We make furniture for hospitals, and our dialysis and infusion units are asking for a powered treatment chair.
Patients sit or lie in it for three to five hours with a needle in the arm, and staff must be able to change their position quickly.

1. It takes patients of up to 200 kg, on a seat at least 520 mm wide.
2. The back goes from at least 65° above level to at least 10° head-down. The leg rest goes from 70° below level to 10° above it. The two are set separately.
3. The top of the seat comes down to 620 mm or lower and rises by at least 160 mm. It keeps its slope as it rises and holds any height without power.
4. If the mains fails, staff can still lay the patient flat.
5. The armrests support the forearm at the same slope however far the back reclines. They adjust by at least 50 mm in height, swing aside, and take a 500 N push near the front end when a patient gets up.
6. There is a surface over the knees for 5 kg of belongings.
7. The foot support is not a step, but someone of 100 kg will stand on it. It must not bend.
8. The chair rolls through a door 1,050 mm wide and stays put during treatment. Its base is at most 1.3 m long, wheels included. The whole chair weighs under 110 kg.
9. It runs from a 230 V British socket. The electrical units on the chair are splash-proof to IPX4, and every surface the patient touches can be wiped with disinfectant.
10. We need 300 a year, in batches of about 25, at a middle price. Our trade is welded and upholstered furniture, and this volume won't pay for steel moulds or press dies.

# The design

**What a 200 kg patient does to the chair**

I size the drives for 240 kg, a fifth over the brief. Lying flat, about 45 % of that rests on the back, some 350 mm from the hip hinge: 108 kg × 9.81 × 0.35 m = 370 N m. About 30 % rests on the leg rest and gives 160 N m at the knee. The other hard cases are a push on the front of an armrest and a person standing on the footboard.

**Raising the seat without tipping it**

A telescopic column under the seat is compact. But a 200 kg patient on the seat's edge, 250 mm off its axis, bends it with 490 N m, and its sliding pads must carry all of that. A scissor lift rises straight. With 445 mm arms starting at 30°, though, its free ends slide about 158 mm for the required 160 mm of rise, in open tracks that collect saline and fluff.

I choose a parallelogram: an upper arm and a lower link, both 445 mm between pivots, each a frame of two 50 x 30 mm tubes. It has only pins and bushes, and the seat cannot change its slope. The price is that the seat moves about 200 mm rearward over the full lift.

The lift actuator stands on the front cross member and pushes the arm from 30° to 65°, which raises the seat 184 mm. Thrust is greatest at the bottom. There the patient's 2,354 N acts on 386 mm and the actuator on 251 mm, which makes 3.6 kN. With the moving part of the chair I estimate about 5 kN, so I buy an 8 kN self-locking unit. The cross member behind it has a 4 mm wall; in bending this brings it from about 230 down to 160 MPa.

**One drive for each section**

Gas springs would be cheaper for the back. One strong enough for a 200 kg patient must push 3.5 kN, and would then throw a 50 kg patient upright with 2.6 kN to spare. So back and leg rest each get a self-locking 10 kN actuator of 130 mm stroke under the seat. The back needs about 4.2 kN at its lowest angle.

The strokes themselves set the angles: the back runs from 12° below level to 75° above, the leg rest from 56° below to 12° above. I stopped the leg rest there on purpose. At 70°, with the seat down, the links that keep the footboard's angle would run into the front cross member. Moving that member back would take room from the lift actuator, which is 385 mm long when closed. It must still move, with a lift actuator of shorter stroke to fit the room left, and the leg rest's lever be shorter; the lift's thrust and rise have to be worked out again.

**Arms that ignore the recline**

An armrest fixed to the back would tilt through 87°. One fixed to the seat would stay up while the patient's shoulder goes down. So both arm brackets are pinned into one shaft that turns in bearings on the back frame, and two links from the seat frame hold its angle. The pads go down with the back and keep their slope of 8°.

The link's crank is 70 mm long and set so that the link stays at least 50 mm from the line of the main pivots at both ends of the recline. A 500 N push near the nose, 0.5 m from the shaft, then pulls the link with 5 kN.

Each pad stands on a 22 mm post in a sleeve, with 60 mm of travel. The clamp knob's dog point runs in a keyway and stops the arm from turning. A ring groove frees it only at the top, where the pad's tail passes the backrest, and there it locks straight ahead or at 70° or 140°. The push bends the post with 150 N m, about 180 MPa at the keyway.

**Frames and hinges**

The frames are S355 tube: 20 x 20 for seat, leg rest and footboard, 30 x 30 for the back's uprights, with heavier cross tubes where actuators act. At this volume sawing, bending and laser cutting need only jigs. Bends keep one radius for each size of tube. The frames' plates are 6 mm, and many are notched to sit round their tubes before welding. Pivot holes that must line up are finished after welding.

Each section hinge is a bushed leaf between two plates, so its 10 mm pin is held on both sides. The lift's pins are 16 mm.

**Cushions, shells and tray**

Moulded foam on plywood boards, under vinyl-coated cloth, suits an upholstery shop. The white covers and the tray are vacuum-formed ABS with 3° of draft; injection moulds would never pay. The lift's cover is folded 1.5 mm sheet. The tray stands on a bent 22 x 3 mm stainless post, which passes through a notch in its rim. A stop screw in a window of its sleeve limits it to 70 mm of rise and 70° of inward swing, which keeps it out of the armrest's path.

**Mains stays on the base**

The control box is screwed to the rear cross member, so mains crosses no moving joint and only 24 V leads climb the lift. Box, battery, actuators and a handset with hold-to-run keys are bought, as are casters, bronze bushes, knobs, caps and fasteners.

**Order of assembly**

Weld and coat the frames. Fit casters, control box and bushes to the base, then pin on the link, the arm and the lift actuator. Screw on the cable clips and the lift's cover. Pin on the seat frame with its two actuators, then the back, arm shaft, leg rest and footboard. Bolt on the cushions. Shells, handset, arms, tray and knobs come last, so no plastic is near a weld.

**Check against the brief**

1. *Patient and seat:* the seat is 580 mm wide, met. The drives have margin at 240 kg; the frames are to be load-tested. A patient lying flat, with the seat kept down, has their weight about 440 mm inside the rear wheels.
2. *Angles:* back met, 75° to −12°. Leg rest met upward at 12°, **missed** downward: 56° instead of 70°. At rated speed a full stroke takes 130 / 4 = 33 s for the back or leg rest and 180 / 5 = 36 s for the lift; the buyer has still to say whether that is quick enough.
3. *Seat height:* met, 563 mm at the lowest and 184 mm of rise, of which the shorter lift actuator must keep 160 mm. The slope is fixed by the linkage and the height held by the screw.
4. *Mains failure:* a battery is built in; its charge is to be tested with a 200 kg patient.
5. *Armrests:* slope and 60 mm of height met. They swing aside only at the top height. The push is met by calculation, except at the joint between pad and post, which is to be load-tested. Sideways, I estimate that the lock is good for about 150 N at the nose; to be tested.
6. *Tray:* met. Swung in, it covers both knees and reaches about 200 mm to either side of the chair's centre line. That takes a post whose level part is 415 mm long; with 250 mm the tray would cover the right knee but reach only about 40 mm past the centre line. 5 kg at its far edge, 475 mm from the upright, stresses the post to about 30 MPa; the bond under the tray is to be tested. Parked, its inner edge is still only 147 mm from the chair's centre line, so patients leave more easily on the other side. There the right foot can also meet it as the leg rest rises, so the instructions tell staff to swing it in first. That alone doesn't protect the foot: a switch that keeps the leg rest from rising while the tray is parked must be added.
7. *Footboard:* with ribs 12 mm deep under the cross tube, 100 kg at its middle would give about 130 MPa in the four ribs. At a corner of the toe the lever is longer and two ribs take most of the load: 130 × 146/76 × 2 = 500 MPa, and S355 would bend. So the ribs are 24 mm deep there, which quarters both, to about 33 and 125 MPa. For these ribs that is met by calculation; the corner is to be tested. The load also passes through the leg rest's two ribs, which keep only 12 mm under its tubes. Their stress isn't shown; it must be worked out before release, and the ribs deepened if it comes near 355 MPa. With the leg rest level, a person on the footboard can also tip the empty chair. It takes about 160 kg; with the front casters 100 mm further back, about 100 kg would do it.
8. *Moving:* 920 mm wide with the arms forward, and at most 1.28 m long over casters and pedals, met. Mass is estimated at 98 kg, to be weighed. All four casters have brakes; their hold is to be tested. The chair should be rolled with the seat down.
9. *Electrical and cleaning:* the bought units are rated IPX4 and the plug is British. The wired chair, and the stitched seams under disinfectant, are to be tested.
10. *Volume and price:* no steel moulds or dies, met. Price not costed.

Two weak spots remain. With the seat at the top and the back flat, I estimate that about 65 kg sitting 600 mm behind the hip would tip the empty chair. So the control box lowers the seat as the back goes flat, also on battery, and keeps it down; there I estimate 160 kg. That is less than the heaviest patient, so the instructions also forbid sitting there. Staff then tend flat patients lower. The tipping stays open: ballast at the front of the base, for which about 110 − 98 = 12 kg is left, has yet to be worked out. The back's foam also thins to about 50 mm at its lower end, so comfort over five hours needs a trial.

Next: draw the changes to leg rest and lift, the tray's switch and the ballast; the model below lacks them and can't be released without them.

design.py (build123d, millimetres) builds the pieces and their assembly, and ends with product, the parts list, where each made piece names the folder of its shop programs. Part 1 of 3:

FILE: design.py
"""Electric dialysis chair: a parallelogram lift, a powered back and leg rest, and arms and a footboard that stay level."""

import math
from functools import cache

from build123d import *


# Stock. Tubes are (wide, high, wall, corner radius)
PLATE = 6
HEAVY, MEDIUM, LIGHT = (50, 30, 2.5, 4), (30, 30, 2, 3), (20, 20, 2, 3)
STOUT = (*HEAVY[:2], 4, 7)  # for the cross tubes that take an actuator's tail
FLAT = (50, 20, 2.5, 4)  # across the leg frame
RAIL, STOUT_RAIL = ((high, wide, *rest) for wide, high, *rest in (HEAVY, STOUT))  # the same tubes on edge
SEAM = 0.3  # between a tube and the notch of a lug
LIGHT_BEND, RAIL_BEND = 60, 120

# Pins, bushes and screw holes
PIN, LIFT_PIN, PLAY, TIGHT = 10, 16, 0.1, 0.04  # TIGHT: oversize of a pressed bush, twice the tolerance of its H7 seat
END_PLAY = 0.8  # on each side, between two weldments
BUSH, LIFT_BUSH = 12, 20  # seats of the flanged bushes
HINGE_FLANGE = 1
OUTER, INNER = PLATE + END_PLAY, PLATE + HINGE_FLANGE + END_PLAY  # a hinge is a bushed leaf in a fork of two plates, which stand so far from it
HEAD, PIN_TAIL, CHAMFER, PIN_HEADS = 3, 4, 0.8, {PIN: 16, LIFT_PIN: 21}
CLIPS = {PIN: (8, 16, 1), LIFT_PIN: (12, 23, 1.3)}  # DIN 6799: groove, outside, thickness
BOLT_HOLE, HEAD_HOLE = 7, 12  # M6; its head passes the near wall of a tube and clamps the far one
SCREW_HOLE, PILOT = 4.5, 3.4  # ST4.2 and its pilot

# Base
FRONT_X, REAR_X, TRACK = -578, 512, 330  # caster axes
RAIL_Y, RAIL_Z, FRONT_KINK, REAR_KINK = 260, 143, -322, 256
FRONT_CROSS, REAR_CROSS = -403, 407
SOCKET_D, SOCKET_WALL, SOCKET_H, SOCKET_Z = 45, 2.5, 73, 97
PLUG_H, STEM = 20, 12  # caster stem M12 x 20
WHEEL_D, HUB_D, TRAIL, WHEEL_Y, TYRE_W = 75, 56, 32, 18, 16
CASTERS = [(FRONT_X, -TRACK, -25), (REAR_X, -TRACK, -12), (FRONT_X, TRACK, -150), (REAR_X, TRACK, -12)]  # x, y, swivel
CHEEK_Y = RAIL_Y - RAIL[0] / 2 - PLATE / 2  # base plates and carrier plates
HIP_Y = CHEEK_Y - OUTER

# Lift
ARM_PIVOT, LINK_PIVOT = Vector(245, 0, 199), Vector(138, 0, 91)
LIFT_L, LIFT_ANGLE, BAR_Y, BAR_END = 445, 44, 210, 25
BOSS_D, BOSS_L, BOSS_FLANGE = 25, 46, 2
BOSS_Y = CHEEK_Y - PLATE / 2 - BOSS_FLANGE - END_PLAY  # outer end of a pivot boss
ARM_TIE, LINK_TIE, TIE_DROP = 225, 120, 6  # cross tubes, from the lower pivots
LIFT_EYE = (-300, -20)  # where the actuator pushes the arm
SHROUD_T, SHROUD_R, SHROUD_HALF, SHROUD_LOW = 1.5, 2, 234, -180
SHROUD_ENDS, SHROUD_CUT = (-428, 22), (-170, 185)  # the cut-out clears the seat's actuators
SHROUD_SLIT = (-334, -70)  # where the slit in each side ends; it is as wide as the sheet is thick
SHROUD_SCREWS, SHROUD_THREAD, RIVET_NUT = (-50, -380), 5, (7, 12, 10, 1)  # rivet nut: body, length, flange, its height

# Sections: each is drawn about its hinge line, with the top of its frame at DECK
HIP, RAKE, BACK_ANGLE, LEG_ANGLE, FOOT_ANGLE = Vector(220, 0, 505), 7, 60, 55, 9
DECK, SEAT_L, LEG_L = 15, 492, 370
LUG_REACH, EYE_REACH, EYE_R = 25, 32, 12
FRAME_INSET = LUG_REACH + LIGHT[0] / 2  # from a hinge to the middle of the tube next to it
SEAT_Y, SEAT_END = CHEEK_Y + PLATE / 2 + LIGHT[0] / 2, -45
SEAT_TIES = (-355, -98)
SEAT_BOLTS = (-360, -110)
CARRIER_HOLES = [(-424, -54), (-396, -54)]
BACK_Y, BACK_END, BACK_TOP_TIE, BACK_BOLTS = 261, 745, 720, (165, 660)
LEG_Y, KNEE_Y, LEG_TABS, LEG_VENT = 235, 113, (-110, -260), (28, 4)  # vent: from the ring's butt joint, diameter
LEG_TIE, KEEL = -155, 12  # KEEL: what a rib keeps under the tubes that it crosses
FOOT_KEEL = 27  # at the deepest point of a footboard's rib, which leaves 24 under the rear of the cross tube
FOOT_Y, FOOT_DECK, FOOT_REAR, FOOT_FRONT, FOOT_TIE, FOOT_TAB_Y = 198, -15, -64, -220, -84, 70
FOOT_CRANK, LINK_BELLY = Vector(24, 0, -42), 16  # the parallelogram that keeps the footboard level: its short side, half a link's middle
TAB_W, TAB_HOLE = 24, 24

# Actuators: closed length between the pins, stroke
LIFT_DRIVE, SECTION_DRIVE = (385, 180), (290, 130)
FORK_D, FORK_SLOT, FORK_HOLE, PISTON_AT, PISTON_L = 28, 8.2, 10.2, 60, 10
BACK_DRIVE_Y, LEG_DRIVE_Y = 75, -75
# A full stroke takes the back from -12 to 75 degrees, and the leg rest from 56 below level to 12 above, clear of the base at any height
BACK_EYE, LEG_EYE, TAIL_EYE = (-49, -84), (-21, -116), (12, -38)

# Wiring: mains ends at the control box on the rear cross member, and only 24 V crosses a joint
BOX_Y, BOX_SIZE, BOX_SCREWS = 140, (200, 90, 75), (214, 24)  # behind the shroud
EARTH_Y, BOX_THREAD, BOX_FLANGE = 20, 4, 4  # the earth screw is under that cross member, and has the box's thread
MAINS_D, MOTOR_D, CORD_D, LOOM_D = 7, 6, 4, 12  # mains lead, motor leads, the handset's cord, and three leads side by side
CLIP_REACH, CLIP_FOOT, ARM_CLIPS = 12, 1.5, (-320, -80)
COIL_R, COIL_TURNS = 5.5, 49  # the cord's coil is heat-set on a mandrel
CORD_BEND, CORD_RUN, CORD_LEAN = 18, 34, 20  # the cord's loop from coil to clip: radius, straight before the clip, outward lean
GROMMET_D, RAIL_PORTS = 25, (-265, 40)  # where the lift's lead enters and leaves the rail; its moulded plug passes them
LEAD_BEND, LEAD_RUN, GROMMET_DEPTH = 20, 28, 4  # radius of a lead's bends, and how far it runs straight at a socket and at a grommet

# Armrests
SHAFT_AT, ARM_TILT, ARM_Y, ARM_REACH = (243, -35), 8, 380, 226
BRACKET_D, BRACKET_WALL, BRACKET_BEND, BRACKET_END = 30, 4, 60, 140
SHAFT_D, SHAFT_WALL, SHAFT_PINS, SPRING_PIN = 38, 4, (165, 210), (8, 36, 5)  # ISO 8752: diameter, length, bore
SHAFT_BORE, SHAFT_BUSH, SHAFT_FLANGE = BRACKET_D + 0.3, 36, 44  # shaft and bushes take the bare bracket, which is drawn tube
BEARING_Y = BACK_Y - MEDIUM[0] / 2 - PLATE / 2
SHAFT_HALF = BEARING_Y - PLATE / 2 - BOSS_FLANGE - END_PLAY  # its ends keep the bushes in their lugs
ARM_CRANK, ARM_LINK_Y = Vector(27, 0, -65), 114  # two parallelograms that keep the arms level
SLEEVE_D, SLEEVE_L, SLEEVE_PLAY, KNOB_DROP = 32, 95, 0.2, 24
STUD, STUD_PITCH, STUD_HOLE, NUT_AF, NUT_H = 10, 1.5, 11, 17, 8  # the knob's M10 stud, and its DIN 929 weld nut
POST_D, POST_L, ARM_DECK, ARM_TRAVEL = 22, 160, 120, (-15, 45)
ARM_RAIL_Y, ARM_RAIL_ENDS, ARM_BOLTS, ARM_SCREWS = 54, (-262, 50), (-240, 30), (-186, 4)
ARM_PLATE_L, ARM_PLATE_Z = 90, -13
# The knob's dog point keys the post in a groove. Only at the top, where the pad's tail passes the backrest at any recline,
# does the groove run round the post, so that the arm can swing; there the dog locks it in index holes
DOG, GROOVE_W, KEY_DEPTH, RING_DEPTH = (7, 5), 7.5, 3.5, 1  # the dog is ISO 4028's; keyway and index holes are equally deep
INDEX_D, INDEX_ANGLES, KNOB_SLACK = 7.1, (-140, -70, 70, 140), 720  # two turns of the knob draw the dog back into the ring
STUD_Z = SLEEVE_L / 2 - KNOB_DROP - ARM_DECK - ARM_PLATE_Z - PLATE  # from the post's top
KEYWAY_Z, RING_Z = STUD_Z - ARM_TRAVEL[0] - (GROOVE_W - DOG[0]) / 2, STUD_Z - ARM_TRAVEL[1]

# Tray
TRAY_AT, TRAY_TOP, TRAY_SLEEVE_TOP = (-297, 292), 905, 574
TRAY_POST_D, TRAY_POST_WALL, TRAY_BEND, TRAY_POST_L, TRAY_REACH = 22, 3, 55, 480, 415
TRAY_SIZE, TRAY_X, TRAY_RIM, TRAY_DISH = (330, 290, 32), -310, 18, 5
TRAY_NOTCH = (24, 23)  # width and height, where the post passes the tray's rim
COLLAR_D, COLLAR_H, ARM_COLLAR_H = 28, 4, 20
TRAY_ROOT = (-452, 180)  # where the tray's bracket starts, under the seat frame
TRAY_PLATE = (270, 220, 2)
# The head of a screw in the post runs in a window of the sleeve. It ends the tray's rise, and both ends of its swing short of the armrest's path
TRAY_RISE, TRAY_SWING, TRAY_SLEEVE_L, TRAY_PLAY = 70, 70, 135, 0.4
STOP_THREAD, STOP_HEAD, STOP_DROP, WINDOW_R = 5, 8.5, 115, 4
WINDOW_ENDS = (-STOP_DROP - STOP_HEAD / 2 - 1, TRAY_RISE - STOP_DROP + STOP_HEAD / 2)
WINDOW_WALL = TRAY_POST_D / 2 * math.cos(math.radians(TRAY_SWING)) - STOP_HEAD / 2 * math.sin(math.radians(TRAY_SWING))

# Vacuum-formed shells; each form runs on past the rim, where the sheet is trimmed
DRAFT, OVERRUN, RIM_GAP = 3, 10, 0.3
BACK_WALL, SIDE_WALL, ARM_WALL, TRAY_WALL = 2.8, 2, 2.2, 3
LEAN = math.tan(math.radians(DRAFT))
BACK_SHELL_HALF = BACK_Y + MEDIUM[0] / 2 + MEDIUM[1] * LEAN  # inside, at the rim
BACK_SHELL_ENDS, BACK_SCREWS, SCREW_DROP = (EYE_REACH, 805), (120, 385), 19
BACK_SHELL_SIDE = [(-20, 0, 0), (152, -68, 20), (325, -76, 20), (385, -75, -20), (418, -42, 13), (452, -38, -11),
                   (505, -38, -11), (542, -39, 13), (830, -38, 0)]
TUNNEL_HALF, TUNNEL_SIDE = 140, [(0, -84, 0), (185, -91, 30), (290, -91, 30), (350, -50, 0)]  # over the links and the lever
SHAFT_NOTCH = 36
SIDE_X, SIDE_TOP, SIDE_LOW, SIDE_DEPTH = -235, (194, 12), (143, -100), 48  # half length and height of its two edges
SIDE_PANEL, SIDE_NOTCH, SIDE_SCREWS, SIDE_RAIL_L = (16, 3), (22, -7), (-80, 80), 200
ARM_SHELL, ARM_SHELL_DEPTH, POST_HOLE = (-312, 105, ARM_RAIL_Y + LIGHT[0] / 2 + LIGHT[1] * LEAN, 45, 40), 34, COLLAR_D + 2

# Upholstery. Outline: (front x, rear x, half width, front radius, rear radius); top: (height at x = 0, slope, edge radius);
# sewn panels: (outline, y, run, rise) of each crown
BOARD_T, BOARD_EDGE, CLOTH, WRAP, T_NUT, STITCH_R = 12, 5, 1, 16, 7.5, 1.5
SEAT_PAD = ((-505, -46, 289, 62, 50), (72, 0, 38), [((-465, -86, 249, 30, 24), 0, 120, 14)])
HEAD_SEAM, SIDE_SEAM = 604, 134
BACK_PAD = ((33, 842, 294, 45, 75), (58, 2.8, 28),
            [((64, HEAD_SEAM - 3, SIDE_SEAM - 3, 10, 10), 0, 70, 6), ((HEAD_SEAM + 3, 811, 264, 12, 48), 0, 80, 32),
             *[((64, HEAD_SEAM - 3, 63, 18, 10), s * (SIDE_SEAM + 66), 56, 11) for s in (-1, 1)]])
LEG_PAD = ((-385, -22, 249, 48, 58), (36, 0, 15), [((-368, -39, 232, 34, 44), 0, 70, 11)])
FOOT_PAD = ((-231, -66, 207, 62, 22), (33, 0, 14), [((-215, -82, 191, 48, 10), 0, 48, 8)])
ARM_PAD = ((-330, 155, 79, 72, 72), (29, 0, 15), [((-313, 138, 62, 56, 56), 0, 50, 18)])
KNEE_FLAP_W, HIP_FLAP_W = 500, 550


def tilted(at, angle):
    return Pos(at) * Rot(0, angle, 0)


def spot(frame, x=0, y=0, z=0):
    return (frame * Pos(x, y, z)).position


def seen_from(frame, point):
    """A point of the chair as (x, z) of a section."""
    local = spot(frame.inverse(), *point)
    return local.X, local.Z


def aimed(tail, eye):
    """The frame at tail whose x points to eye."""
    return tilted(tail, -math.degrees(math.atan2(eye.Z - tail.Z, eye.X - tail.X)))


ARM, LINK, SEAT, BACK = tilted(ARM_PIVOT, LIFT_ANGLE), tilted(LINK_PIVOT, LIFT_ANGLE), tilted(HIP, RAKE), tilted(HIP, -BACK_ANGLE)
ARM_TOP, LINK_TOP, KNEE = spot(ARM, -LIFT_L), spot(LINK, -LIFT_L), spot(SEAT, -SEAT_L)
LEG = tilted(KNEE, -LEG_ANGLE)
ANKLE, SHAFT = spot(LEG, -LEG_L), spot(BACK, SHAFT_AT[0], 0, SHAFT_AT[1])
FOOT, ARMS = tilted(ANKLE, FOOT_ANGLE), tilted(SHAFT, ARM_TILT)
SEAT_FRONT = FRAME_INSET - SEAT_L
TRAY_POST_Z = TRAY_TOP - TRAY_DISH - TRAY_WALL - TRAY_PLATE[2] - TRAY_POST_D / 2
UNDER = DECK - LIGHT[1]  # underside of the light frames
BRACKET_PLANE = Plane(SEAT * Pos(*TRAY_ROOT, UNDER - LIGHT[1] / 2))
TRAY_HUB = BRACKET_PLANE.intersect(Axis((*TRAY_AT, 0), (0, 0, 1)))  # where the tray's bracket meets the axis of its sleeve
TRAY_ARM = Plane(BRACKET_PLANE.origin, x_dir=TRAY_HUB - BRACKET_PLANE.origin, z_dir=BRACKET_PLANE.z_dir)
SPLAY = Pos(REAR_KINK, RAIL_Y) * Rot(0, 0, math.degrees(math.atan2(TRACK - RAIL_Y, REAR_X - REAR_KINK)))  # along a rail's rear end

# Centre lines of the bent tubes
RAIL_PATH = [(FRONT_X, TRACK), (FRONT_KINK, RAIL_Y), (REAR_KINK, RAIL_Y), (REAR_X, TRACK)]
SEAT_PATH = [(SEAT_END, -SEAT_Y), (SEAT_FRONT, -SEAT_Y), (SEAT_FRONT, SEAT_Y), (SEAT_END, SEAT_Y)]
LEG_PATH = [(0, -LEG_Y), (LEG_L / 2 - FRAME_INSET, -LEG_Y), (LEG_L / 2 - FRAME_INSET, LEG_Y), (0, LEG_Y)]
FOOT_PATH = [(FOOT_REAR, -FOOT_Y), (FOOT_FRONT, -FOOT_Y), (FOOT_FRONT, FOOT_Y), (FOOT_REAR, FOOT_Y)]
BRACKET_PATH = [(0, BRACKET_END), (0, ARM_Y), (-ARM_REACH, ARM_Y)]
TRAY_PATH = [(0, -TRAY_POST_L), (0, 0), (-TRAY_REACH, 0)]
RAIL_COPE, BRACKET_COPE = 14, 7  # these tubes are sawn so far short of the axis that they are coped to
TRAY_ARM_L = TRAY_ARM.to_local_coords(TRAY_HUB).X - 10

# Drilled holes: (middle, direction, diameter, length)
X, Y, Z = Vector(1, 0, 0), Vector(0, 1, 0), Vector(0, 0, 1)


def bolt_holes(section, places):
    return [hole for x, y in places for hole in (((x, y, 0), Z, BOLT_HOLE, section[1] + 4), ((x, y, -section[1] / 2), Z, HEAD_HOLE, 8))]


PORTS = [place * Pos(x, -RAIL[0] / 2) * Rot(90, 0, 0) for place, x in zip((Pos(0, RAIL_Y), SPLAY), RAIL_PORTS)]  # z points out of the inner face
RAIL_HOLES = [*[((x, TRACK, 0), Z, SOCKET_D, 60) for x in (FRONT_X, REAR_X)], *[(port.position, spot(port, z=-1) - port.position, GROMMET_D, 8) for port in PORTS]]
BOX_FIX = [(s * BOX_SCREWS[0] / 2, t * BOX_SCREWS[1] / 2) for s in (-1, 1) for t in (-1, 1)]
REAR_CROSS_HOLES = [((0, EARTH_Y, -RAIL[1] / 2), Z, BOX_THREAD, 14), *[((-RAIL[0] / 2, BOX_Y + y, z), X, BOX_THREAD, 14) for y, z in BOX_FIX]]
BAR_HOLES = [((x, 0, 0), Y, BOSS_D, 34) for x in (0, -LIFT_L)]
ARM_BAR_HOLES = [*[((x, 0, RAIL[1] / 2), -Z, RIVET_NUT[0], 10) for x in SHROUD_SCREWS], *[((x, -RAIL[0] / 2, 5), Y, RIVET_NUT[0], 8) for x in ARM_CLIPS]]
SEAT_HOLES = bolt_holes(LIGHT, [(x, y) for x in SEAT_BOLTS for y in (-SEAT_Y, SEAT_Y)])
LEG_HOLES = [((LEG_VENT[0], LEG_Y + LIGHT[0] / 2, 0), -Y, LEG_VENT[1], 6)]
TRAY_POST_HOLES = [((0, TRAY_SLEEVE_TOP - STOP_DROP - TRAY_POST_Z, TRAY_POST_D / 2), -Z, STOP_THREAD, 12)]
TRAY_COPES = [(TRAY_ARM.to_local_coords(TRAY_HUB), TRAY_ARM.to_local_coords(TRAY_ARM.origin + Z), SLEEVE_D, 30)]
BACK_HOLES = bolt_holes(MEDIUM, [(x, 0) for x in BACK_BOLTS]) + [((x, 0, DECK - SCREW_DROP), Y, PILOT, 34) for x in BACK_SCREWS]
ARM_RAIL_HOLES = bolt_holes(LIGHT, [(x, 0) for x in ARM_BOLTS]) + [((x, 0, 0), Y, PILOT, 24) for x in ARM_SCREWS]
SIDE_RAIL_HOLES = [((x, 0, -LIGHT[1] / 2), Z, PILOT, 8) for x in SIDE_SCREWS]
BRACKET_HOLES = [((0, y, 0), Z, SPRING_PIN[0], 34) for y in SHAFT_PINS] + [((-ARM_REACH, ARM_Y, 0), Z, SLEEVE_D, 36)]
SHAFT_SOCKET = SHAFT_HALF - BRACKET_END + 4
SHAFT_HOLES = [*[((0, s * (SHAFT_HALF - SHAFT_SOCKET / 2), 0), -s * Y, SHAFT_BORE, SHAFT_SOCKET) for s in (-1, 1)],
               *[((0, s * y, 0), Z, SPRING_PIN[0], 42) for s in (-1, 1) for y in SHAFT_PINS]]
SLEEVE_HOLES = [((-SLEEVE_D / 2, 0, -KNOB_DROP), X, STUD_HOLE, 20)]
BACK_SHELL_HOLES = [((x, s * BACK_SHELL_HALF, -SCREW_DROP), -s * Y, SCREW_HOLE, 12) for x in BACK_SCREWS for s in (-1, 1)]
SIDE_SHELL_HOLES = [((x, SIDE_LOW[1], LIGHT[0] / 2), Y, SCREW_HOLE, 12) for x in SIDE_SCREWS]
ARM_SHELL_HOLES = [*[((x, s * ARM_SHELL[2], -LIGHT[1] / 2), -s * Y, SCREW_HOLE, 12) for x in ARM_SCREWS for s in (-1, 1)],
                   ((0, 0, -ARM_SHELL_DEPTH), Z, POST_HOLE, 12)]

# Where each cushion is bolted down
SEAT_FIX = [(x, y) for x in SEAT_BOLTS for y in (-SEAT_Y, SEAT_Y)]
BACK_FIX = [(x, y) for x in BACK_BOLTS for y in (-BACK_Y, BACK_Y)]
ARM_FIX = [(x, y) for x in ARM_BOLTS for y in (-ARM_RAIL_Y, ARM_RAIL_Y)]
TAB_IN = LIGHT[0] / 2 + TAB_HOLE
LEG_FIX = [(x, s * (LEG_Y - TAB_IN)) for x in LEG_TABS for s in (-1, 1)]
FOOT_FIX = [(x, s * FOOT_TAB_Y) for x in (FOOT_FRONT + TAB_IN, FOOT_TIE - TAB_IN) for s in (-1, 1)]

LOW = (Align.CENTER, Align.CENTER, Align.MIN)
HIGH = (Align.CENTER, Align.CENTER, Align.MAX)


# ---- Shapes that several pieces share

def belt(discs, grow=0):
    """The face inside a belt laid anticlockwise round discs (x, y, r); r = 0 is a corner, r < 0 a hollow."""
    discs = [(Vector(x, y), r + grow if r else 0) for x, y, r in discs]
    runs = []
    for (a, ra), (b, rb) in zip(discs, discs[1:] + discs[:1]):
        out = (b - a).normalized().rotate(Axis.Z, -math.degrees(math.acos((ra - rb) / (b - a).length)))
        runs.append(Edge.make_line(a + out * ra, b + out * rb))
    arcs = [Edge.make_tangent_arc(p @ 1, p % 1, q @ 0) for p, q in zip(runs, runs[1:] + runs[:1]) if (p @ 1 - q @ 0).length > 1e-6]
    return Face(Wire(runs + arcs))


def oblong(outline, inset=0, soften=-1):
    """A rectangle with one corner radius at the front and another at the rear; the radii grow by soften x inset."""
    x0, x1, half, r0, r1 = outline
    x0, x1, half = x0 + inset, x1 - inset, half - inset
    r0, r1 = (min(r + soften * inset, 0.95 * half, 0.47 * (x1 - x0)) for r in (r0, r1))
    return belt([(x0 + r0, half - r0, r0), (x0 + r0, r0 - half, r0), (x1 - r1, r1 - half, r1), (x1 - r1, half - r1, r1)])


def drilled(blank, holes):
    with BuildPart() as piece:
        add(blank)
        for at, way, d, length in holes:
            with Locations(Plane(at, z_dir=way)):
                Cylinder(d / 2, length, mode=Mode.SUBTRACT)
    return piece.part


def plate(discs, holes=(), thickness=PLATE):
    """A laser-cut plate with holes (x, y, d)."""
    with BuildPart() as piece:
        with BuildSketch():
            add(belt(discs))
            for x, y, d in holes:
                with Locations((x, y)):
                    Circle(d / 2, mode=Mode.SUBTRACT)
        extrude(amount=thickness / 2, both=True)
    return piece.part

def saddle(eye, r, bore, x, z=0, heel=12):
    """A lug that is welded round three faces of the heavy tube at (x, z)."""
    s = 1 if x > eye[0] else -1
    near, far = (x + t * (HEAVY[0] / 2 + SEAM) for t in (-s, s))
    under, top = z - HEAVY[1] / 2, z + HEAVY[1] / 2 - 5
    return plate([(*eye, r), (far, under, heel), (far + s * heel, top, 0), (far, top, 0), (far, under, 0), (near, under, 0), (near, top, 0)][::s], [(*eye, bore)])


def notch(x, wide, floor, top):
    """The corners, toward -x, of a rib's notch for the tube at x."""
    near, far = x + wide / 2 + SEAM, x - wide / 2 - SEAM
    return [(near, top, 0), (near, floor, 0), (far, floor, 0), (far, top, 0)]


def hollow(section):
    """The section of a box tube, or of a round one given as (diameter, wall)."""
    with BuildSketch(mode=Mode.PRIVATE) as ring:
        if len(section) == 2:
            Circle(section[0] / 2)
            Circle(section[0] / 2 - section[1], mode=Mode.SUBTRACT)
        else:
            wide, high, wall, r = section
            RectangleRounded(wide, high, r)
            RectangleRounded(wide - 2 * wall, high - 2 * wall, r - wall, mode=Mode.SUBTRACT)
    return ring.sketch


def tube(section, start, end, plane=Plane.YZ):
    with BuildPart() as piece:
        with BuildSketch(plane.offset(start)):
            add(hollow(section))
        extrude(amount=end - start)
    return piece.part


def tie(section, half):
    """A straight tube across the chair."""
    return tube(section, -half, half, Plane.XZ)

def shortened(path, first=0, last=0):
    points = [Vector(p) for p in path]
    points[0] += (points[1] - points[0]).normalized() * first
    points[-1] += (points[-2] - points[-1]).normalized() * last
    return points


def bent(section, path, radius):
    with BuildPart() as piece:
        with BuildLine() as centre:
            FilletPolyline(*path, radius=radius)
        heading = (Vector(path[1]) - Vector(path[0])).normalized()
        with BuildSketch(Plane(path[0], x_dir=Z.cross(heading), z_dir=heading)):
            add(hollow(section))
        sweep(path=centre.wire())
    return piece.part


def clevis_pin(d, grip):
    """A headed pin, grooved for an E-clip; the head bears on z = 0."""
    groove, _, clip = CLIPS[d]
    with BuildPart() as piece:
        Cylinder((d - PLAY) / 2, grip + clip + PIN_TAIL, align=HIGH)
        Cylinder(PIN_HEADS[d] / 2, HEAD, align=LOW)
        chamfer([piece.edges().sort_by(Axis.Z)[k] for k in (0, -1)], CHAMFER)
        with BuildSketch(Plane.XY.offset(-grip)):
            Circle(d)
            Circle(groove / 2, mode=Mode.SUBTRACT)
        extrude(amount=-clip - 0.05, mode=Mode.SUBTRACT)
    return piece.part


# ---- Base

def make_base_rail():
    return drilled(bent(RAIL, shortened(RAIL_PATH, RAIL_COPE, RAIL_COPE), RAIL_BEND), RAIL_HOLES)


def mitre(x, kink, end):
    """Half the length of the cross member at x, and the splay of the rails there."""
    slope = (TRACK - RAIL_Y) / (end - kink)
    return RAIL_Y + slope * (x - kink) - RAIL[0] / 2 * math.hypot(1, slope), math.degrees(math.atan(slope))


FRONT_MITRE, REAR_MITRE = mitre(FRONT_CROSS, FRONT_KINK, FRONT_X), mitre(REAR_CROSS, REAR_KINK, REAR_X)


def cross_member(section, half, splay):
    with BuildPart() as piece:
        add(tie(section, half + RAIL[0]))
        for s in (-1, 1):
            split(bisect_by=Plane((0, s * half, 0), z_dir=(-s * Y).rotate(Axis.Z, s * splay)))
    return piece.part


def make_front_cross_member():
    return cross_member(STOUT_RAIL, *FRONT_MITRE)


def make_rear_cross_member():
    return drilled(cross_member(RAIL, *REAR_MITRE), REAR_CROSS_HOLES)


def make_caster_socket():
    return tube((SOCKET_D, SOCKET_WALL), 0, SOCKET_H, Plane.XY)


PLUG_D = SOCKET_D - 2 * SOCKET_WALL - 0.2


def make_caster_plug():  # welded into the socket and tapped for the stem
    with BuildPart() as piece:
        Cylinder(PLUG_D / 2, PLUG_H, align=LOW)
        chamfer(piece.edges().filter_by(GeomType.CIRCLE), CHAMFER)
        Hole(STEM / 2)
    return piece.part


def make_base_plate():
    link = LINK_PIVOT - ARM_PIVOT
    return plate([(0, 0, 26), (link.X, link.Z, 26)], [(0, 0, LIFT_PIN), (link.X, link.Z, LIFT_PIN)])


def make_base_lug():  # takes the lift actuator's tail
    return plate([(0, 0, DECK), (EYE_REACH, DECK - RAIL[1] + 3, 0), (EYE_REACH, DECK - 3, 0)], [(0, 0, BUSH)])


# ---- Lift

def make_link_bar():  # inside the shroud
    return drilled(tube(RAIL, -LIFT_L - BAR_END, BAR_END), BAR_HOLES)


def make_arm_bar():
    return drilled(make_link_bar(), ARM_BAR_HOLES)


LIFT_TIE_HALF = BAR_Y - RAIL[0] / 2


def make_lift_tie():  # joins the two bars of the arm, or of the link
    return tie(HEAVY, LIFT_TIE_HALF)


def make_pivot_boss():  # welded through a bar; holds a bush
    return tube((BOSS_D, (BOSS_D - LIFT_BUSH) / 2), -BOSS_L, 0, Plane.XY)


def make_lift_lug():  # takes the lift actuator's rod
    return saddle(LIFT_EYE, 14, BUSH, -ARM_TIE, -TIE_DROP, 16)


SHROUD_TOP, SHROUD_CORNER = RAIL[1] / 2 + RIVET_NUT[3] + SHROUD_T, 6
# Its ends are cut back round the pivots, which shift as the seat rises
SHROUD_SIDE = [(SHROUD_ENDS[1], SHROUD_TOP), (SHROUD_ENDS[0], SHROUD_TOP), (SHROUD_ENDS[0], -122), (-386, -122), (-374, -134), (-374, SHROUD_LOW),
               (-58, SHROUD_LOW), (-58, -136), (-44, -122), (-16, -122), (-16, 15), (SHROUD_ENDS[1], 15)]


def make_lift_shroud():
    with BuildPart() as piece:
        with BuildSketch(Plane.YZ):
            for inset, mode in ((0, Mode.ADD), (SHROUD_T, Mode.SUBTRACT)):
                RectangleRounded(2 * (SHROUD_HALF - inset), 2 * (SHROUD_TOP - inset - SHROUD_LOW + 10), SHROUD_R + SHROUD_T - inset, mode=mode)
        extrude(amount=LIFT_L, both=True)
        piece.part = piece.part.moved(Pos(0, 0, SHROUD_LOW - 10))
        with BuildSketch(Plane.XZ) as side:
            Polygon(*[(x, z + (z == SHROUD_TOP)) for x, z in SHROUD_SIDE], align=None)
            fillet(side.vertices().filter_by(lambda v: v.Y < 0), SHROUD_CORNER)
            with Locations(SHROUD_SLIT):
                Rectangle(LIFT_L, SHROUD_T, align=(Align.MAX, Align.CENTER), mode=Mode.SUBTRACT)
        extrude(amount=SHROUD_HALF + 1, both=True, mode=Mode.INTERSECT)
        with BuildSketch(Plane.XY.offset(SHROUD_TOP)):
            add(oblong((-2 * LIFT_L, SHROUD_CUT[0], SHROUD_CUT[1], 20, 20)))
            with Locations([(x, y) for x in SHROUD_SCREWS for y in (-BAR_Y, BAR_Y)]):
                Circle((SHROUD_THREAD + 0.5) / 2)
        extrude(amount=-SHROUD_T, mode=Mode.SUBTRACT)
    return piece.part


LIFT_GRIP, HINGE_GRIP, FORK_GRIP = PLATE + BOSS_L + 2 * (BOSS_FLANGE + END_PLAY), PLATE + OUTER + INNER + END_PLAY, FORK_D + END_PLAY


def make_lift_pin():
    return clevis_pin(LIFT_PIN, LIFT_GRIP)


def make_hinge_pin():
    return clevis_pin(PIN, HINGE_GRIP)


def make_actuator_pin():
    return clevis_pin(PIN, FORK_GRIP)


# ---- Seat frame

def make_seat_frame():
    return drilled(bent(LIGHT, SEAT_PATH, LIGHT_BEND), SEAT_HOLES)


CARRIER_FRONT = -436


def make_carrier_plate():
    arm, link, corner = seen_from(SEAT, ARM_TOP), seen_from(SEAT, LINK_TOP), SEAT_FRONT + LIGHT_BEND
    return plate([(CARRIER_FRONT, UNDER, 0), (-409, -143, 35), (*link, 25), (-315, -124, -20), (-100, -89, 15), (0, 0, DECK), (-25, 11, 0),
                  (corner, 11, 0), (corner, UNDER, 0)],
                 [(*arm, LIFT_PIN), (*link, LIFT_PIN), (0, 0, PIN), *[(*at, 8) for at in CARRIER_HOLES]])


SEAT_TIE_HALF = CHEEK_Y - PLATE / 2


def make_seat_tie():  # under the seat board
    return tie(STOUT, SEAT_TIE_HALF)


def make_hip_plate():  # with the carrier plate, the fork of a hip hinge
    return saddle((0, 0), 13, PIN, SEAT_TIES[1], heel=10)


def make_tail_lug():  # takes a section actuator's tail
    return plate([(*TAIL_EYE, 13), (HEAVY[0] / 2, -DECK, 0), (-HEAVY[0] / 2, -DECK, 0)], [(*TAIL_EYE, BUSH)])


def make_knee_plate():  # two hold the knee pin and the footboard link's top pin
    crank, face = seen_from(tilted(KNEE, RAKE), KNEE + FOOT_CRANK), SEAT_L + SEAT_TIES[0] - HEAVY[0] / 2
    far, step = face + HEAVY[0] - 5, LUG_REACH + LIGHT[0] + SEAM
    return plate([(0, 0, EYE_R), (*crank, EYE_R), (far - 10, -DECK - 10, 10), (far, -DECK, 0), (face, -DECK, 0), (face, 10, 0), (step, 10, 0), (step, UNDER, 0),
                  (LUG_REACH, UNDER, 0), (LUG_REACH, EYE_R, 0)], [(0, 0, PIN), (*crank, PIN)])


def make_link_anchor():  # two hold the fixed end of a link that levels the arms
    return saddle(seen_from(SEAT, HIP + ARM_CRANK), 13, PIN, SEAT_TIES[1], heel=10)


def make_shell_rail():  # takes the side shell's screws
    return drilled(tube(LIGHT, -SIDE_RAIL_L / 2, SIDE_RAIL_L / 2), SIDE_RAIL_HOLES)


def make_tray_bracket():  # holds the tray's sleeve on the seat frame
    return drilled(tube(LIGHT, 0, TRAY_ARM_L), TRAY_COPES)


# ---- Back frame and armrests

def make_back_tube():  # inside the back shell
    return drilled(tube(MEDIUM, EYE_REACH, BACK_END), BACK_HOLES)


BACK_TIE_HALF = BACK_Y - MEDIUM[0] / 2


def make_back_tie():  # inside the back shell
    return tie(HEAVY, BACK_TIE_HALF)


def make_back_lever():  # takes the back actuator's rod
    return saddle(BACK_EYE, 14, BUSH, EYE_REACH + HEAVY[0] / 2)


def make_hip_lug():
    return plate([(0, 0, DECK), (EYE_REACH, -DECK, 0), (EYE_REACH, DECK, 0)], [(0, 0, BUSH)])


def make_bearing_lug():  # holds a bush of the arm shaft
    return plate([(0, 0, 27), (30, 42, 3), (-30, 42, 3)], [(0, 0, SHAFT_BUSH)])


def make_shaft_bush():
    return stack((SHAFT_BUSH + 2 * TIGHT, 0, PLATE), (SHAFT_FLANGE, -BOSS_FLANGE, 0), bore=SHAFT_BORE)


def make_arm_shaft():  # ties the two arm brackets together behind the back
    return drilled(tie((SHAFT_D, SHAFT_WALL), SHAFT_HALF), SHAFT_HOLES)


def make_arm_crank():  # welded on the arm shaft in pairs
    return plate([(0, 0, 28), (ARM_CRANK.length, 0, EYE_R)], [(0, 0, SHAFT_D + 0.2), (ARM_CRANK.length, 0, PIN)])


def make_arm_link():  # parallel to the line from hip to arm shaft, and as long
    ends = (0, math.hypot(*SHAFT_AT))
    return plate([(x, 0, EYE_R) for x in ends], [(x, 0, BUSH) for x in ends])


def make_arm_bracket():
    return drilled(bent((BRACKET_D, BRACKET_WALL), shortened(BRACKET_PATH, 0, BRACKET_COPE), BRACKET_BEND), BRACKET_HOLES)


def sleeve(bore, length):
    return drilled(tube((SLEEVE_D, (SLEEVE_D - bore) / 2), -length, 0, Plane.XY), SLEEVE_HOLES)


def make_arm_sleeve():
    return sleeve(POST_D + SLEEVE_PLAY, SLEEVE_L)


KEY_R, RING_R = POST_D / 2 - KEY_DEPTH, POST_D / 2 - RING_DEPTH
DRILL_POINT = INDEX_D / 2 / math.tan(math.radians(118 / 2))


def make_arm_post():
    with BuildPart() as piece:
        Cylinder(POST_D / 2, POST_L, align=HIGH)
        chamfer(piece.edges().sort_by(Axis.Z)[0], CHAMFER)
        with BuildSketch(Plane.XY.offset(RING_Z)):
            Circle(POST_D)
            Circle(RING_R, mode=Mode.SUBTRACT)
        extrude(amount=GROOVE_W / 2, both=True, mode=Mode.SUBTRACT)
        with BuildSketch(Plane.YZ.offset(-KEY_R)):
            SlotCenterPoint((0, (KEYWAY_Z + RING_Z) / 2), (0, KEYWAY_Z), GROOVE_W)
        extrude(amount=-POST_D, mode=Mode.SUBTRACT)
        with Locations([Rot(0, 0, turn) * Pos(-KEY_R, 0, RING_Z) * Rot(0, 90, 0) for turn in INDEX_ANGLES]):
            Cylinder(INDEX_D / 2, POST_D, align=HIGH, mode=Mode.SUBTRACT)
            Cone(INDEX_D / 2, 0, DRILL_POINT, align=LOW, mode=Mode.SUBTRACT)
    return piece.part


def collar(bore, height):
    return tube((COLLAR_D, (COLLAR_D - bore) / 2), 0, height, Plane.XY)


def make_arm_collar():  # a boss under the arm plate; lands on the sleeve when the knob is out
    return collar(POST_D + SLEEVE_PLAY, ARM_COLLAR_H)


def make_arm_plate():  # joins the post to the rails inside the arm shell
    x, y = ARM_PLATE_L / 2 - 2, ARM_RAIL_Y - LIGHT[0] / 2 - 2
    return plate([(x, y, 2), (-x, y, 2), (-x, -y, 2), (x, -y, 2)], [(0, 0, POST_D + 0.2)])


def make_arm_rail():  # inside the arm shell
    return drilled(tube(LIGHT, *ARM_RAIL_ENDS), ARM_RAIL_HOLES)


# ---- Leg rest and footboard

def make_leg_frame_half():
    return drilled(bent(LIGHT, LEG_PATH, LIGHT_BEND), LEG_HOLES)


LEG_TIE_HALF = LEG_Y - LIGHT[0] / 2


def make_leg_tie():  # brings a load on the leg rest's edge to the lever
    return tie(FLAT, LEG_TIE_HALF)


def make_leg_lug():  # a rib from knee to ankle, bushed at both
    tubes = ((-FRAME_INSET, LIGHT), (LEG_TIE, FLAT), (FRAME_INSET - LEG_L, LIGHT))
    return plate([(0, 0, EYE_R), *[corner for x, section in tubes for corner in notch(x, section[0], UNDER, EYE_R)], (-LEG_L, 0, EYE_R),
                  (LUG_REACH - LEG_L, UNDER - KEEL, 0), (-LUG_REACH, UNDER - KEEL, 0)], [(0, 0, BUSH), (-LEG_L, 0, BUSH)])


def make_leg_lever():  # the leg frame's spine; takes the leg actuator's rod
    top, end = -LUG_REACH, LUG_REACH - LEG_L
    return plate([(*LEG_EYE, 13), (top, UNDER, 0), (top - LIGHT[0], UNDER, 0), (top - LIGHT[0], 10, 0), *notch(LEG_TIE, FLAT[0], UNDER, 10), (end + LIGHT[0], 10, 0),
                  (end + LIGHT[0], UNDER, 0), (end, UNDER, 0), (end, -14, 0)], [(*LEG_EYE, BUSH)])


def make_cushion_tab():  # a board is bolted to it
    return plate([(0, 0, TAB_W / 2), (TAB_HOLE, -TAB_W / 2, 0), (TAB_HOLE, TAB_W / 2, 0)], [(0, 0, BOLT_HOLE)])


def make_foot_frame():
    return bent(LIGHT, FOOT_PATH, LIGHT_BEND)


FOOT_TIE_HALF = FOOT_Y - LIGHT[0] / 2


def make_foot_tie():  # under the footboard
    return tie(LIGHT, FOOT_TIE_HALF)


def make_foot_plate():  # a rib under the footboard; two hold the ankle pin and the link's bottom pin
    crank, toe, top, low = seen_from(FOOT, ANKLE + FOOT_CRANK), FOOT_FRONT + LIGHT[0] / 2, FOOT_DECK - 3, FOOT_DECK - LIGHT[1]
    return plate([(0, 0, EYE_R), (-17, FOOT_DECK + 3, -5), *notch(FOOT_TIE, LIGHT[0], low, top), (toe, top, 0), (toe, low + 3, 0),
                  (FOOT_TIE - LIGHT[0], low - FOOT_KEEL, 0), (*crank, EYE_R)], [(0, 0, PIN), (*crank, PIN)])


def make_foot_link():  # parallel to the leg rest, and as long; a strut, so widest at its middle
    belly = (LEG_L / 2, 0, LINK_BELLY)
    return plate([(0, 0, EYE_R), belly, (LEG_L, 0, EYE_R), belly], [(0, 0, BUSH), (LEG_L, 0, BUSH)])


# ---- Tray

def make_tray_sleeve():
    with BuildPart() as piece:
        add(sleeve(TRAY_POST_D + TRAY_PLAY, TRAY_SLEEVE_L))
        with BuildSketch(Plane.YZ.offset(WINDOW_WALL)):
            with Locations((-STOP_HEAD / 2, WINDOW_ENDS[0])):
                RectangleRounded(SLEEVE_D, WINDOW_ENDS[1] - WINDOW_ENDS[0], WINDOW_R, align=Align.MIN)
        extrude(amount=SLEEVE_D, mode=Mode.SUBTRACT)
    return piece.part

def make_tray_post():
    return drilled(bent((TRAY_POST_D, TRAY_POST_WALL), TRAY_PATH, TRAY_BEND), TRAY_POST_HOLES)


def make_stop_collar():  # rests on the sleeve when the knob is slack
    return collar(TRAY_POST_D + TRAY_PLAY, COLLAR_H)


def make_tray_plate():  # bonded under the tray
    x, y = TRAY_PLATE[0] / 2 - 20, TRAY_PLATE[1] / 2 - 20
    return plate([(x, y, 20), (-x, y, 20), (-x, -y, 20), (x, -y, 20)], thickness=TRAY_PLATE[2])

# ---- Vacuum-formed shells. Each *_form(wall) is the mould's shape, grown by the wall; the rim lies on z = 0

def drafted(outline_at, depth, edge=0):
    """A block that narrows away from the rim, upward or downward."""
    with BuildPart(mode=Mode.PRIVATE) as block:
        ends = (-math.copysign(OVERRUN, depth), depth)
        loft([Pos(0, 0, z) * outline_at(z * math.copysign(LEAN, depth)) for z in ends], ruled=True)
        if edge:
            fillet(block.faces().sort_by(Axis.Z)[-1 if depth > 0 else 0].edges(), edge)
    return block.part


def shell(form, wall, side):
    with BuildPart() as piece:
        add(form(wall))
        add(form(0), mode=Mode.SUBTRACT)
        split(bisect_by=Plane((0, 0, side * RIM_GAP), z_dir=side * Z))
    return piece.part


def hump(outline, side, wall, edge):
    """A drafted block under the rim, cut to a side profile."""
    with BuildPart(mode=Mode.PRIVATE) as block:
        add(drafted(lambda inset: oblong(outline, inset - wall), -160))
        with BuildSketch(Plane.XZ.offset(0)):
            add(Pos(0, -DECK) * belt([(x, z - wall * (not r), r) for x, z, r in side] + [(side[-1][0], 60, 0), (side[0][0], 60, 0)], wall))
        extrude(amount=outline[2] + 20, both=True, mode=Mode.INTERSECT)
        fillet([e for e in block.edges() if e.bounding_box().max.Z < 0 and e.bounding_box().min.X > side[0][0] - 1 and e.bounding_box().size.X > 0.1], edge + wall)
    return block.part


@cache
def back_shell_form(wall):
    with BuildPart() as form:
        add(hump((-100, BACK_SHELL_ENDS[1], BACK_SHELL_HALF, 20, 55), BACK_SHELL_SIDE, wall, 7))
        add(hump((-100, 500, TUNNEL_HALF, 20, 20), TUNNEL_SIDE, wall, 15))
        fillet(form.edges(Select.NEW).filter_by(lambda e: e.bounding_box().max.Z < 0 and e.bounding_box().size.X + e.bounding_box().min.X > 5), 6 - wall)
    return form.part


def make_back_shell():
    with BuildPart() as piece:
        add(shell(back_shell_form, BACK_WALL, -1))
        split(bisect_by=Plane.YZ.offset(BACK_SHELL_ENDS[0]))
        with BuildSketch(Plane.XZ):
            with Locations((SHAFT_AT[0], 0)):
                Rectangle(SHAFT_NOTCH, 2 * (DECK - SHAFT_AT[1]) + SHAFT_NOTCH)
        extrude(amount=BACK_SHELL_HALF + 10, both=True, mode=Mode.SUBTRACT)
    return drilled(piece.part, BACK_SHELL_HOLES)


def side_outline(inset, r=14):
    (x1, y1), (x0, y0) = SIDE_TOP, SIDE_LOW
    slant = (x1 - x0) / (y1 - y0)
    room = inset + r
    back = room * math.hypot(1, slant)
    return [(s * (x + t * room * slant - back), y + t * room, r) for s, x, y, t in ((1, x0, y0, 1), (1, x1, y1, -1), (-1, x1, y1, -1), (-1, x0, y0, 1))]


@cache
def side_shell_form(wall):
    border, rise = SIDE_PANEL
    top = SIDE_DEPTH - SIDE_WALL + wall
    with BuildPart() as form:
        add(drafted(lambda inset: belt(side_outline(0), wall - inset), top, 4 + wall))
        loft([Pos(0, 0, top + z) * belt(side_outline(border + z * 1.5 - wall * 0.3, 10 - z * 1.5 + wall * 0.3)) for z in (0, rise)], ruled=True)
    return form.part


def make_side_shell():
    with BuildPart() as piece:
        add(shell(side_shell_form, SIDE_WALL, 1))
        with Locations((0, SIDE_NOTCH[1], 0)):  # over the seat frame
            Box(3 * SIDE_TOP[0], 40, 2 * SIDE_NOTCH[0], align=(Align.CENTER, Align.MIN, Align.CENTER), mode=Mode.SUBTRACT)
    return drilled(piece.part, SIDE_SHELL_HOLES)


@cache
def arm_shell_form(wall):
    return drafted(lambda inset: oblong(ARM_SHELL, inset - wall), ARM_WALL - ARM_SHELL_DEPTH - wall, 13 + wall)


def make_arm_shell():
    return drilled(shell(arm_shell_form, ARM_WALL, -1), ARM_SHELL_HOLES)


@cache
def tray_form(wall):
    outline = (-TRAY_SIZE[0] / 2, TRAY_SIZE[0] / 2, TRAY_SIZE[1] / 2, 26, 26)
    under = TRAY_WALL - wall
    top = TRAY_SIZE[2] - under
    with BuildPart() as form:
        add(drafted(lambda inset: oblong(outline, inset + under), top, 6 - under))
        loft([Pos(0, 0, top - z) * oblong(outline, TRAY_RIM + 2 * z - under / 4, -0.4) for z in (0, TRAY_DISH)], ruled=True, mode=Mode.SUBTRACT)
    return form.part


def make_tray():
    with BuildPart() as piece:
        add(shell(tray_form, TRAY_WALL, 1))
        with Locations((TRAY_SIZE[0] / 2, 0, 0)):  # over the post
            Box(20, TRAY_NOTCH[0], 2 * TRAY_NOTCH[1], mode=Mode.SUBTRACT)
    return piece.part


# ---- Upholstery: plywood board, moulded foam, and vinyl-coated cloth that wraps into a rebate under the board

@cache
def block(name, cloth):
    """A cushion without its crowns and seams, and the frame of its top."""
    outline, (height, slope, edge), _ = PADS[name]
    top = Pos(0, 0, height + cloth) * Rot(0, -slope, 0)
    with BuildPart(mode=Mode.PRIVATE) as body:
        with BuildSketch(Plane.XY.offset(CLOTH - cloth)):
            add(oblong(outline, -cloth))
        extrude(amount=200)
        split(bisect_by=Plane(top), keep=Keep.BOTTOM)
        fillet(body.faces().sort_by(Axis.Z)[-1].edges(), edge + cloth)
        fillet(body.faces().sort_by(Axis.Z)[0].edges(), BOARD_EDGE + cloth)
    return body.part, top


def seams(name):
    """The lines of stitching on a cover: round its border, and between the back's panels."""
    (x0, x1, half, *radii), (_, slope, edge), _ = PADS[name]
    top, sunk = block(name, CLOTH)[1], (edge + CLOTH) * (1 - math.sqrt(0.5))  # halfway round the edge
    ends = [(x - edge * math.sin(math.radians(slope))) / math.cos(math.radians(slope)) for x in (x0, x1)]
    border = top * Pos(0, 0, -sunk) * oblong((*ends, half, *radii), sunk - CLOTH).wire()
    panels = [[(HEAD_SEAM, s * (half - edge / 2)) for s in (-1, 1)], *[[(x, y) for x in (x0 + edge / 2, HEAD_SEAM)] for y in (-SIDE_SEAM, SIDE_SEAM)]]
    return [border, *[top * Edge.make_line(*ends) for ends in panels if name == "back"]]


@cache
def stuffing(name, cloth=0):
    """Board and foam as one body, grown by the cloth."""
    (plain, top), lines = block(name, cloth), seams(name)
    with BuildPart() as body:
        add(plain)
        for line in lines:
            with BuildSketch(Plane(line @ 0, z_dir=line % 0)):
                Circle(STITCH_R + CLOTH - cloth)
            sweep(path=line, mode=Mode.SUBTRACT)
        for panel, y, run, rise in PADS[name][2]:
            loft([top * Pos(0, y, rise * math.sin(t * math.pi / 2)) * oblong(panel, run * t, 0.5) for t in (0, 0.25, 0.5, 0.75, 1)])
    return body.part


PADS = {"seat": SEAT_PAD, "back": BACK_PAD, "leg": LEG_PAD, "foot": FOOT_PAD, "arm": ARM_PAD}


def board(outline, bolts):  # with holes for T-nuts
    with BuildPart() as piece:
        with BuildSketch(Plane.XY.offset(CLOTH)):
            add(oblong(outline))
        extrude(amount=BOARD_T - CLOTH)
        fillet(piece.faces().sort_by(Axis.Z)[0].edges(), BOARD_EDGE)
        extrude(oblong(outline, WRAP), CLOTH)
        with Locations(bolts):
            Hole(T_NUT / 2)
    return piece.part


def foam(name):  # under the cover
    with BuildPart() as piece:
        add(stuffing(name))
        split(bisect_by=Plane.XY.offset(BOARD_T))
    return piece.part


def cover(name):
    with BuildPart() as piece:
        add(stuffing(name, CLOTH))
        add(stuffing(name), mode=Mode.SUBTRACT)
        extrude(oblong(PADS[name][0], WRAP), 2 * CLOTH, both=True, mode=Mode.SUBTRACT)
    return piece.part


def make_seat_board():
    return board(SEAT_PAD[0], SEAT_FIX)


def make_back_board():
    return board(BACK_PAD[0], BACK_FIX)


def make_leg_board():
    return board(LEG_PAD[0], LEG_FIX)


def make_foot_board():
    return board(FOOT_PAD[0], FOOT_FIX)


def make_arm_board():
    return board(ARM_PAD[0], ARM_FIX)


def make_seat_foam():
    return foam("seat")


def make_back_foam():
    return foam("back")


def make_leg_foam():
    return foam("leg")


def make_foot_foam():
    return foam("foot")


def make_arm_foam():
    return foam("arm")


def make_seat_cover():
    return cover("seat")


def make_back_cover():
    return cover("back")


def make_leg_cover():
    return cover("leg")


def make_foot_cover():
    return cover("foot")


def make_arm_cover():
    return cover("arm")


# The flaps run from one cushion to the next: (points as x, z of the seat; radii of the folds)
KNEE_FLAP = ([(SEAT_PAD[0][0] - 1.5 * CLOTH, 19), (SEAT_PAD[0][0] - 1.5 * CLOTH, 37), (SEAT_PAD[0][0] - 23, 39),
              *[seen_from(SEAT, spot(LEG, LEG_PAD[0][1] + 1.5 * CLOTH, 0, z)) for z in (20, 35)]], (8, 8, 4))
HIP_FLAP = ([(SEAT_PAD[0][1] + 1.5 * CLOTH + x, z) for x, z in ((0, 42), (0, 18), (9, 18), (11, 38), (19, 38), (22, 18))]
            + [seen_from(SEAT, spot(BACK, x, 0, z)) for x, z in ((10, 18), (BACK_PAD[0][0] - 1.5 * CLOTH, 18), (BACK_PAD[0][0] - 1.5 * CLOTH, 30))],
            (3, 3, 3, 3, 3, 6, 4))  # its pleat opens as the back goes down


def flap(points, radii, width):
    with BuildPart() as piece:
        with BuildSketch():
            with BuildLine():
                FilletPolyline(*points, radius=radii)
            trace(line_width=CLOTH)
        extrude(amount=width / 2, both=True)
    return piece.part


def make_knee_flap():
    return flap(*KNEE_FLAP, KNEE_FLAP_W)


def make_hip_flap():
    return flap(*HIP_FLAP, HIP_FLAP_W)


# ---- Bought parts

def stack(*steps, bore=0):
    """Round steps (diameter, z from, z to) about z."""
    with BuildPart() as piece:
        for d, low, high in steps:
            with Locations((0, 0, low)):
                Cylinder(d / 2, high - low, align=LOW)
        if bore:
            Hole(bore / 2)
    return piece.part


def screw(d, length, head_d, head_h, point=0):
    with BuildPart() as piece:
        add(stack((d, point - length, 0), (head_d, 0, head_h)))
        fillet(piece.edges().sort_by(Axis.Z)[-1], 0.7 * head_h)
        if point:
            with Locations((0, 0, -length)):
                Cone(0.4, d / 2, point, align=LOW)
    return piece.part


def make_weld_nut():  # drawn without its pilot and projections
    with BuildPart() as piece:
        with BuildSketch():
            RegularPolygon(NUT_AF / 2, 6, major_radius=False)
        extrude(amount=NUT_H)
        Hole(STUD / 2)
    return piece.part


def clip(d):
    groove, outside, thick = CLIPS[d]
    with BuildPart() as piece:
        add(stack((outside, 0, thick), bore=groove))
        Box(outside, 0.8 * groove, 3 * thick, align=(Align.MIN, Align.CENTER, Align.CENTER), mode=Mode.SUBTRACT)
    return piece.part


AXLE = Pos(TRAIL, 0, WHEEL_D / 2) * Rot(90, 0, 0)


def make_caster_stem():
    return stack((STEM, SOCKET_Z, SOCKET_Z + PLUG_H), (30, SOCKET_Z - 6, SOCKET_Z), (14, 60, SOCKET_Z - 6))


def make_caster_fork():
    with BuildPart() as piece:
        add(stack((33, 66, SOCKET_Z - 6.2), (19, 45, 66)))
        with BuildSketch(Plane.XZ):
            add(belt([(-4, 62, 12), (8, 32, 14), (TRAIL, WHEEL_D / 2, 31), (12, 72, 10)]))
        extrude(amount=WHEEL_Y - TYRE_W / 2 - 0.5, both=True)
        add(AXLE * stack((HUB_D, -WHEEL_Y - TYRE_W / 2 - 1, WHEEL_Y + TYRE_W / 2 + 1)))
        for s in (-1, 1):
            add(AXLE * stack((WHEEL_D + 2, s * (WHEEL_Y + 0.5) - 9, s * (WHEEL_Y + 0.5) + 9), bore=HUB_D), mode=Mode.SUBTRACT)
        add(stack((14.1, 60, SOCKET_Z)), mode=Mode.SUBTRACT)
    return piece.part


def make_caster_wheel():
    with BuildPart() as piece:
        add(stack((WHEEL_D, -TYRE_W / 2, TYRE_W / 2)))
        fillet(piece.edges().filter_by(GeomType.CIRCLE), 4)
        Hole(HUB_D / 2 + 0.1)
    return piece.part


def make_caster_pedal():
    with BuildPart() as piece:
        with Locations(Pos(TRAIL, 0, WHEEL_D / 2) * Rot(0, -28, 0)):
            with Locations((31, 0, 0)):
                Box(12, 14, 8, align=(Align.MIN, Align.CENTER, Align.CENTER))
            with Locations((50, 0, 1)):
                Box(20, 28, 6)
    return piece.part


def insert(section):
    """A plastic cap in the end of a tube, which lies below z = 0."""
    with BuildPart() as piece:
        rim = hollow(section).face()
        extrude(Face(rim.outer_wire().offset_2d(-0.5)), 2, dir=Z)
        fillet(piece.faces().sort_by(Axis.Z)[-1].edges(), 1)
        extrude(Face(rim.inner_wires()[0].offset_2d(TIGHT)), 10, dir=-Z)  # its barbed ribs, 1 mm oversize, are drawn as a plain plug
    return piece.part


def along_x(*steps):
    return Rot(0, 90, 0) * stack(*steps)


def forked(body, depth):
    """The slot and pin hole of an actuator's end."""
    with BuildPart() as piece:
        add(body)
        Box(2 * depth, FORK_SLOT, 2 * FORK_D, mode=Mode.SUBTRACT)
        Cylinder(FORK_HOLE / 2, 2 * FORK_D, rotation=(90, 0, 0), mode=Mode.SUBTRACT)
    return piece.part


def actuator(drive, nose, case, drop, motor):
    """The fixed part: tail fork, gear case, motor and outer tube."""
    closed, stroke = drive
    with BuildPart() as piece:
        with Locations((22, 0, -drop)):
            Box(*case, align=(Align.MIN, Align.CENTER, Align.CENTER))
        fillet(piece.edges().filter_by(Axis.X), 8)
        add([motor, along_x((FORK_D, -FORK_D / 2, 22), (42, 22, closed - nose))])
        add(along_x((FORK_D + 4.2, PISTON_AT, PISTON_AT + PISTON_L + stroke), (FORK_D + 0.2, PISTON_AT, closed)), mode=Mode.SUBTRACT)
    return forked(piece.part, 20)


def rod(closed):
    inner = PISTON_AT - closed
    return forked(along_x((FORK_D, inner, FORK_D / 2), (FORK_D + 4, inner, inner + PISTON_L)), 42)


LIFT_CASE, LIFT_MOTOR, LIFT_MOTOR_L = (195, 60, 66), (55, -58), 112
CASE_SCREWS, CASE_RIBS = [(32, -5), (74, -4), (103, 7)], [(135, 7), (62, -14)]
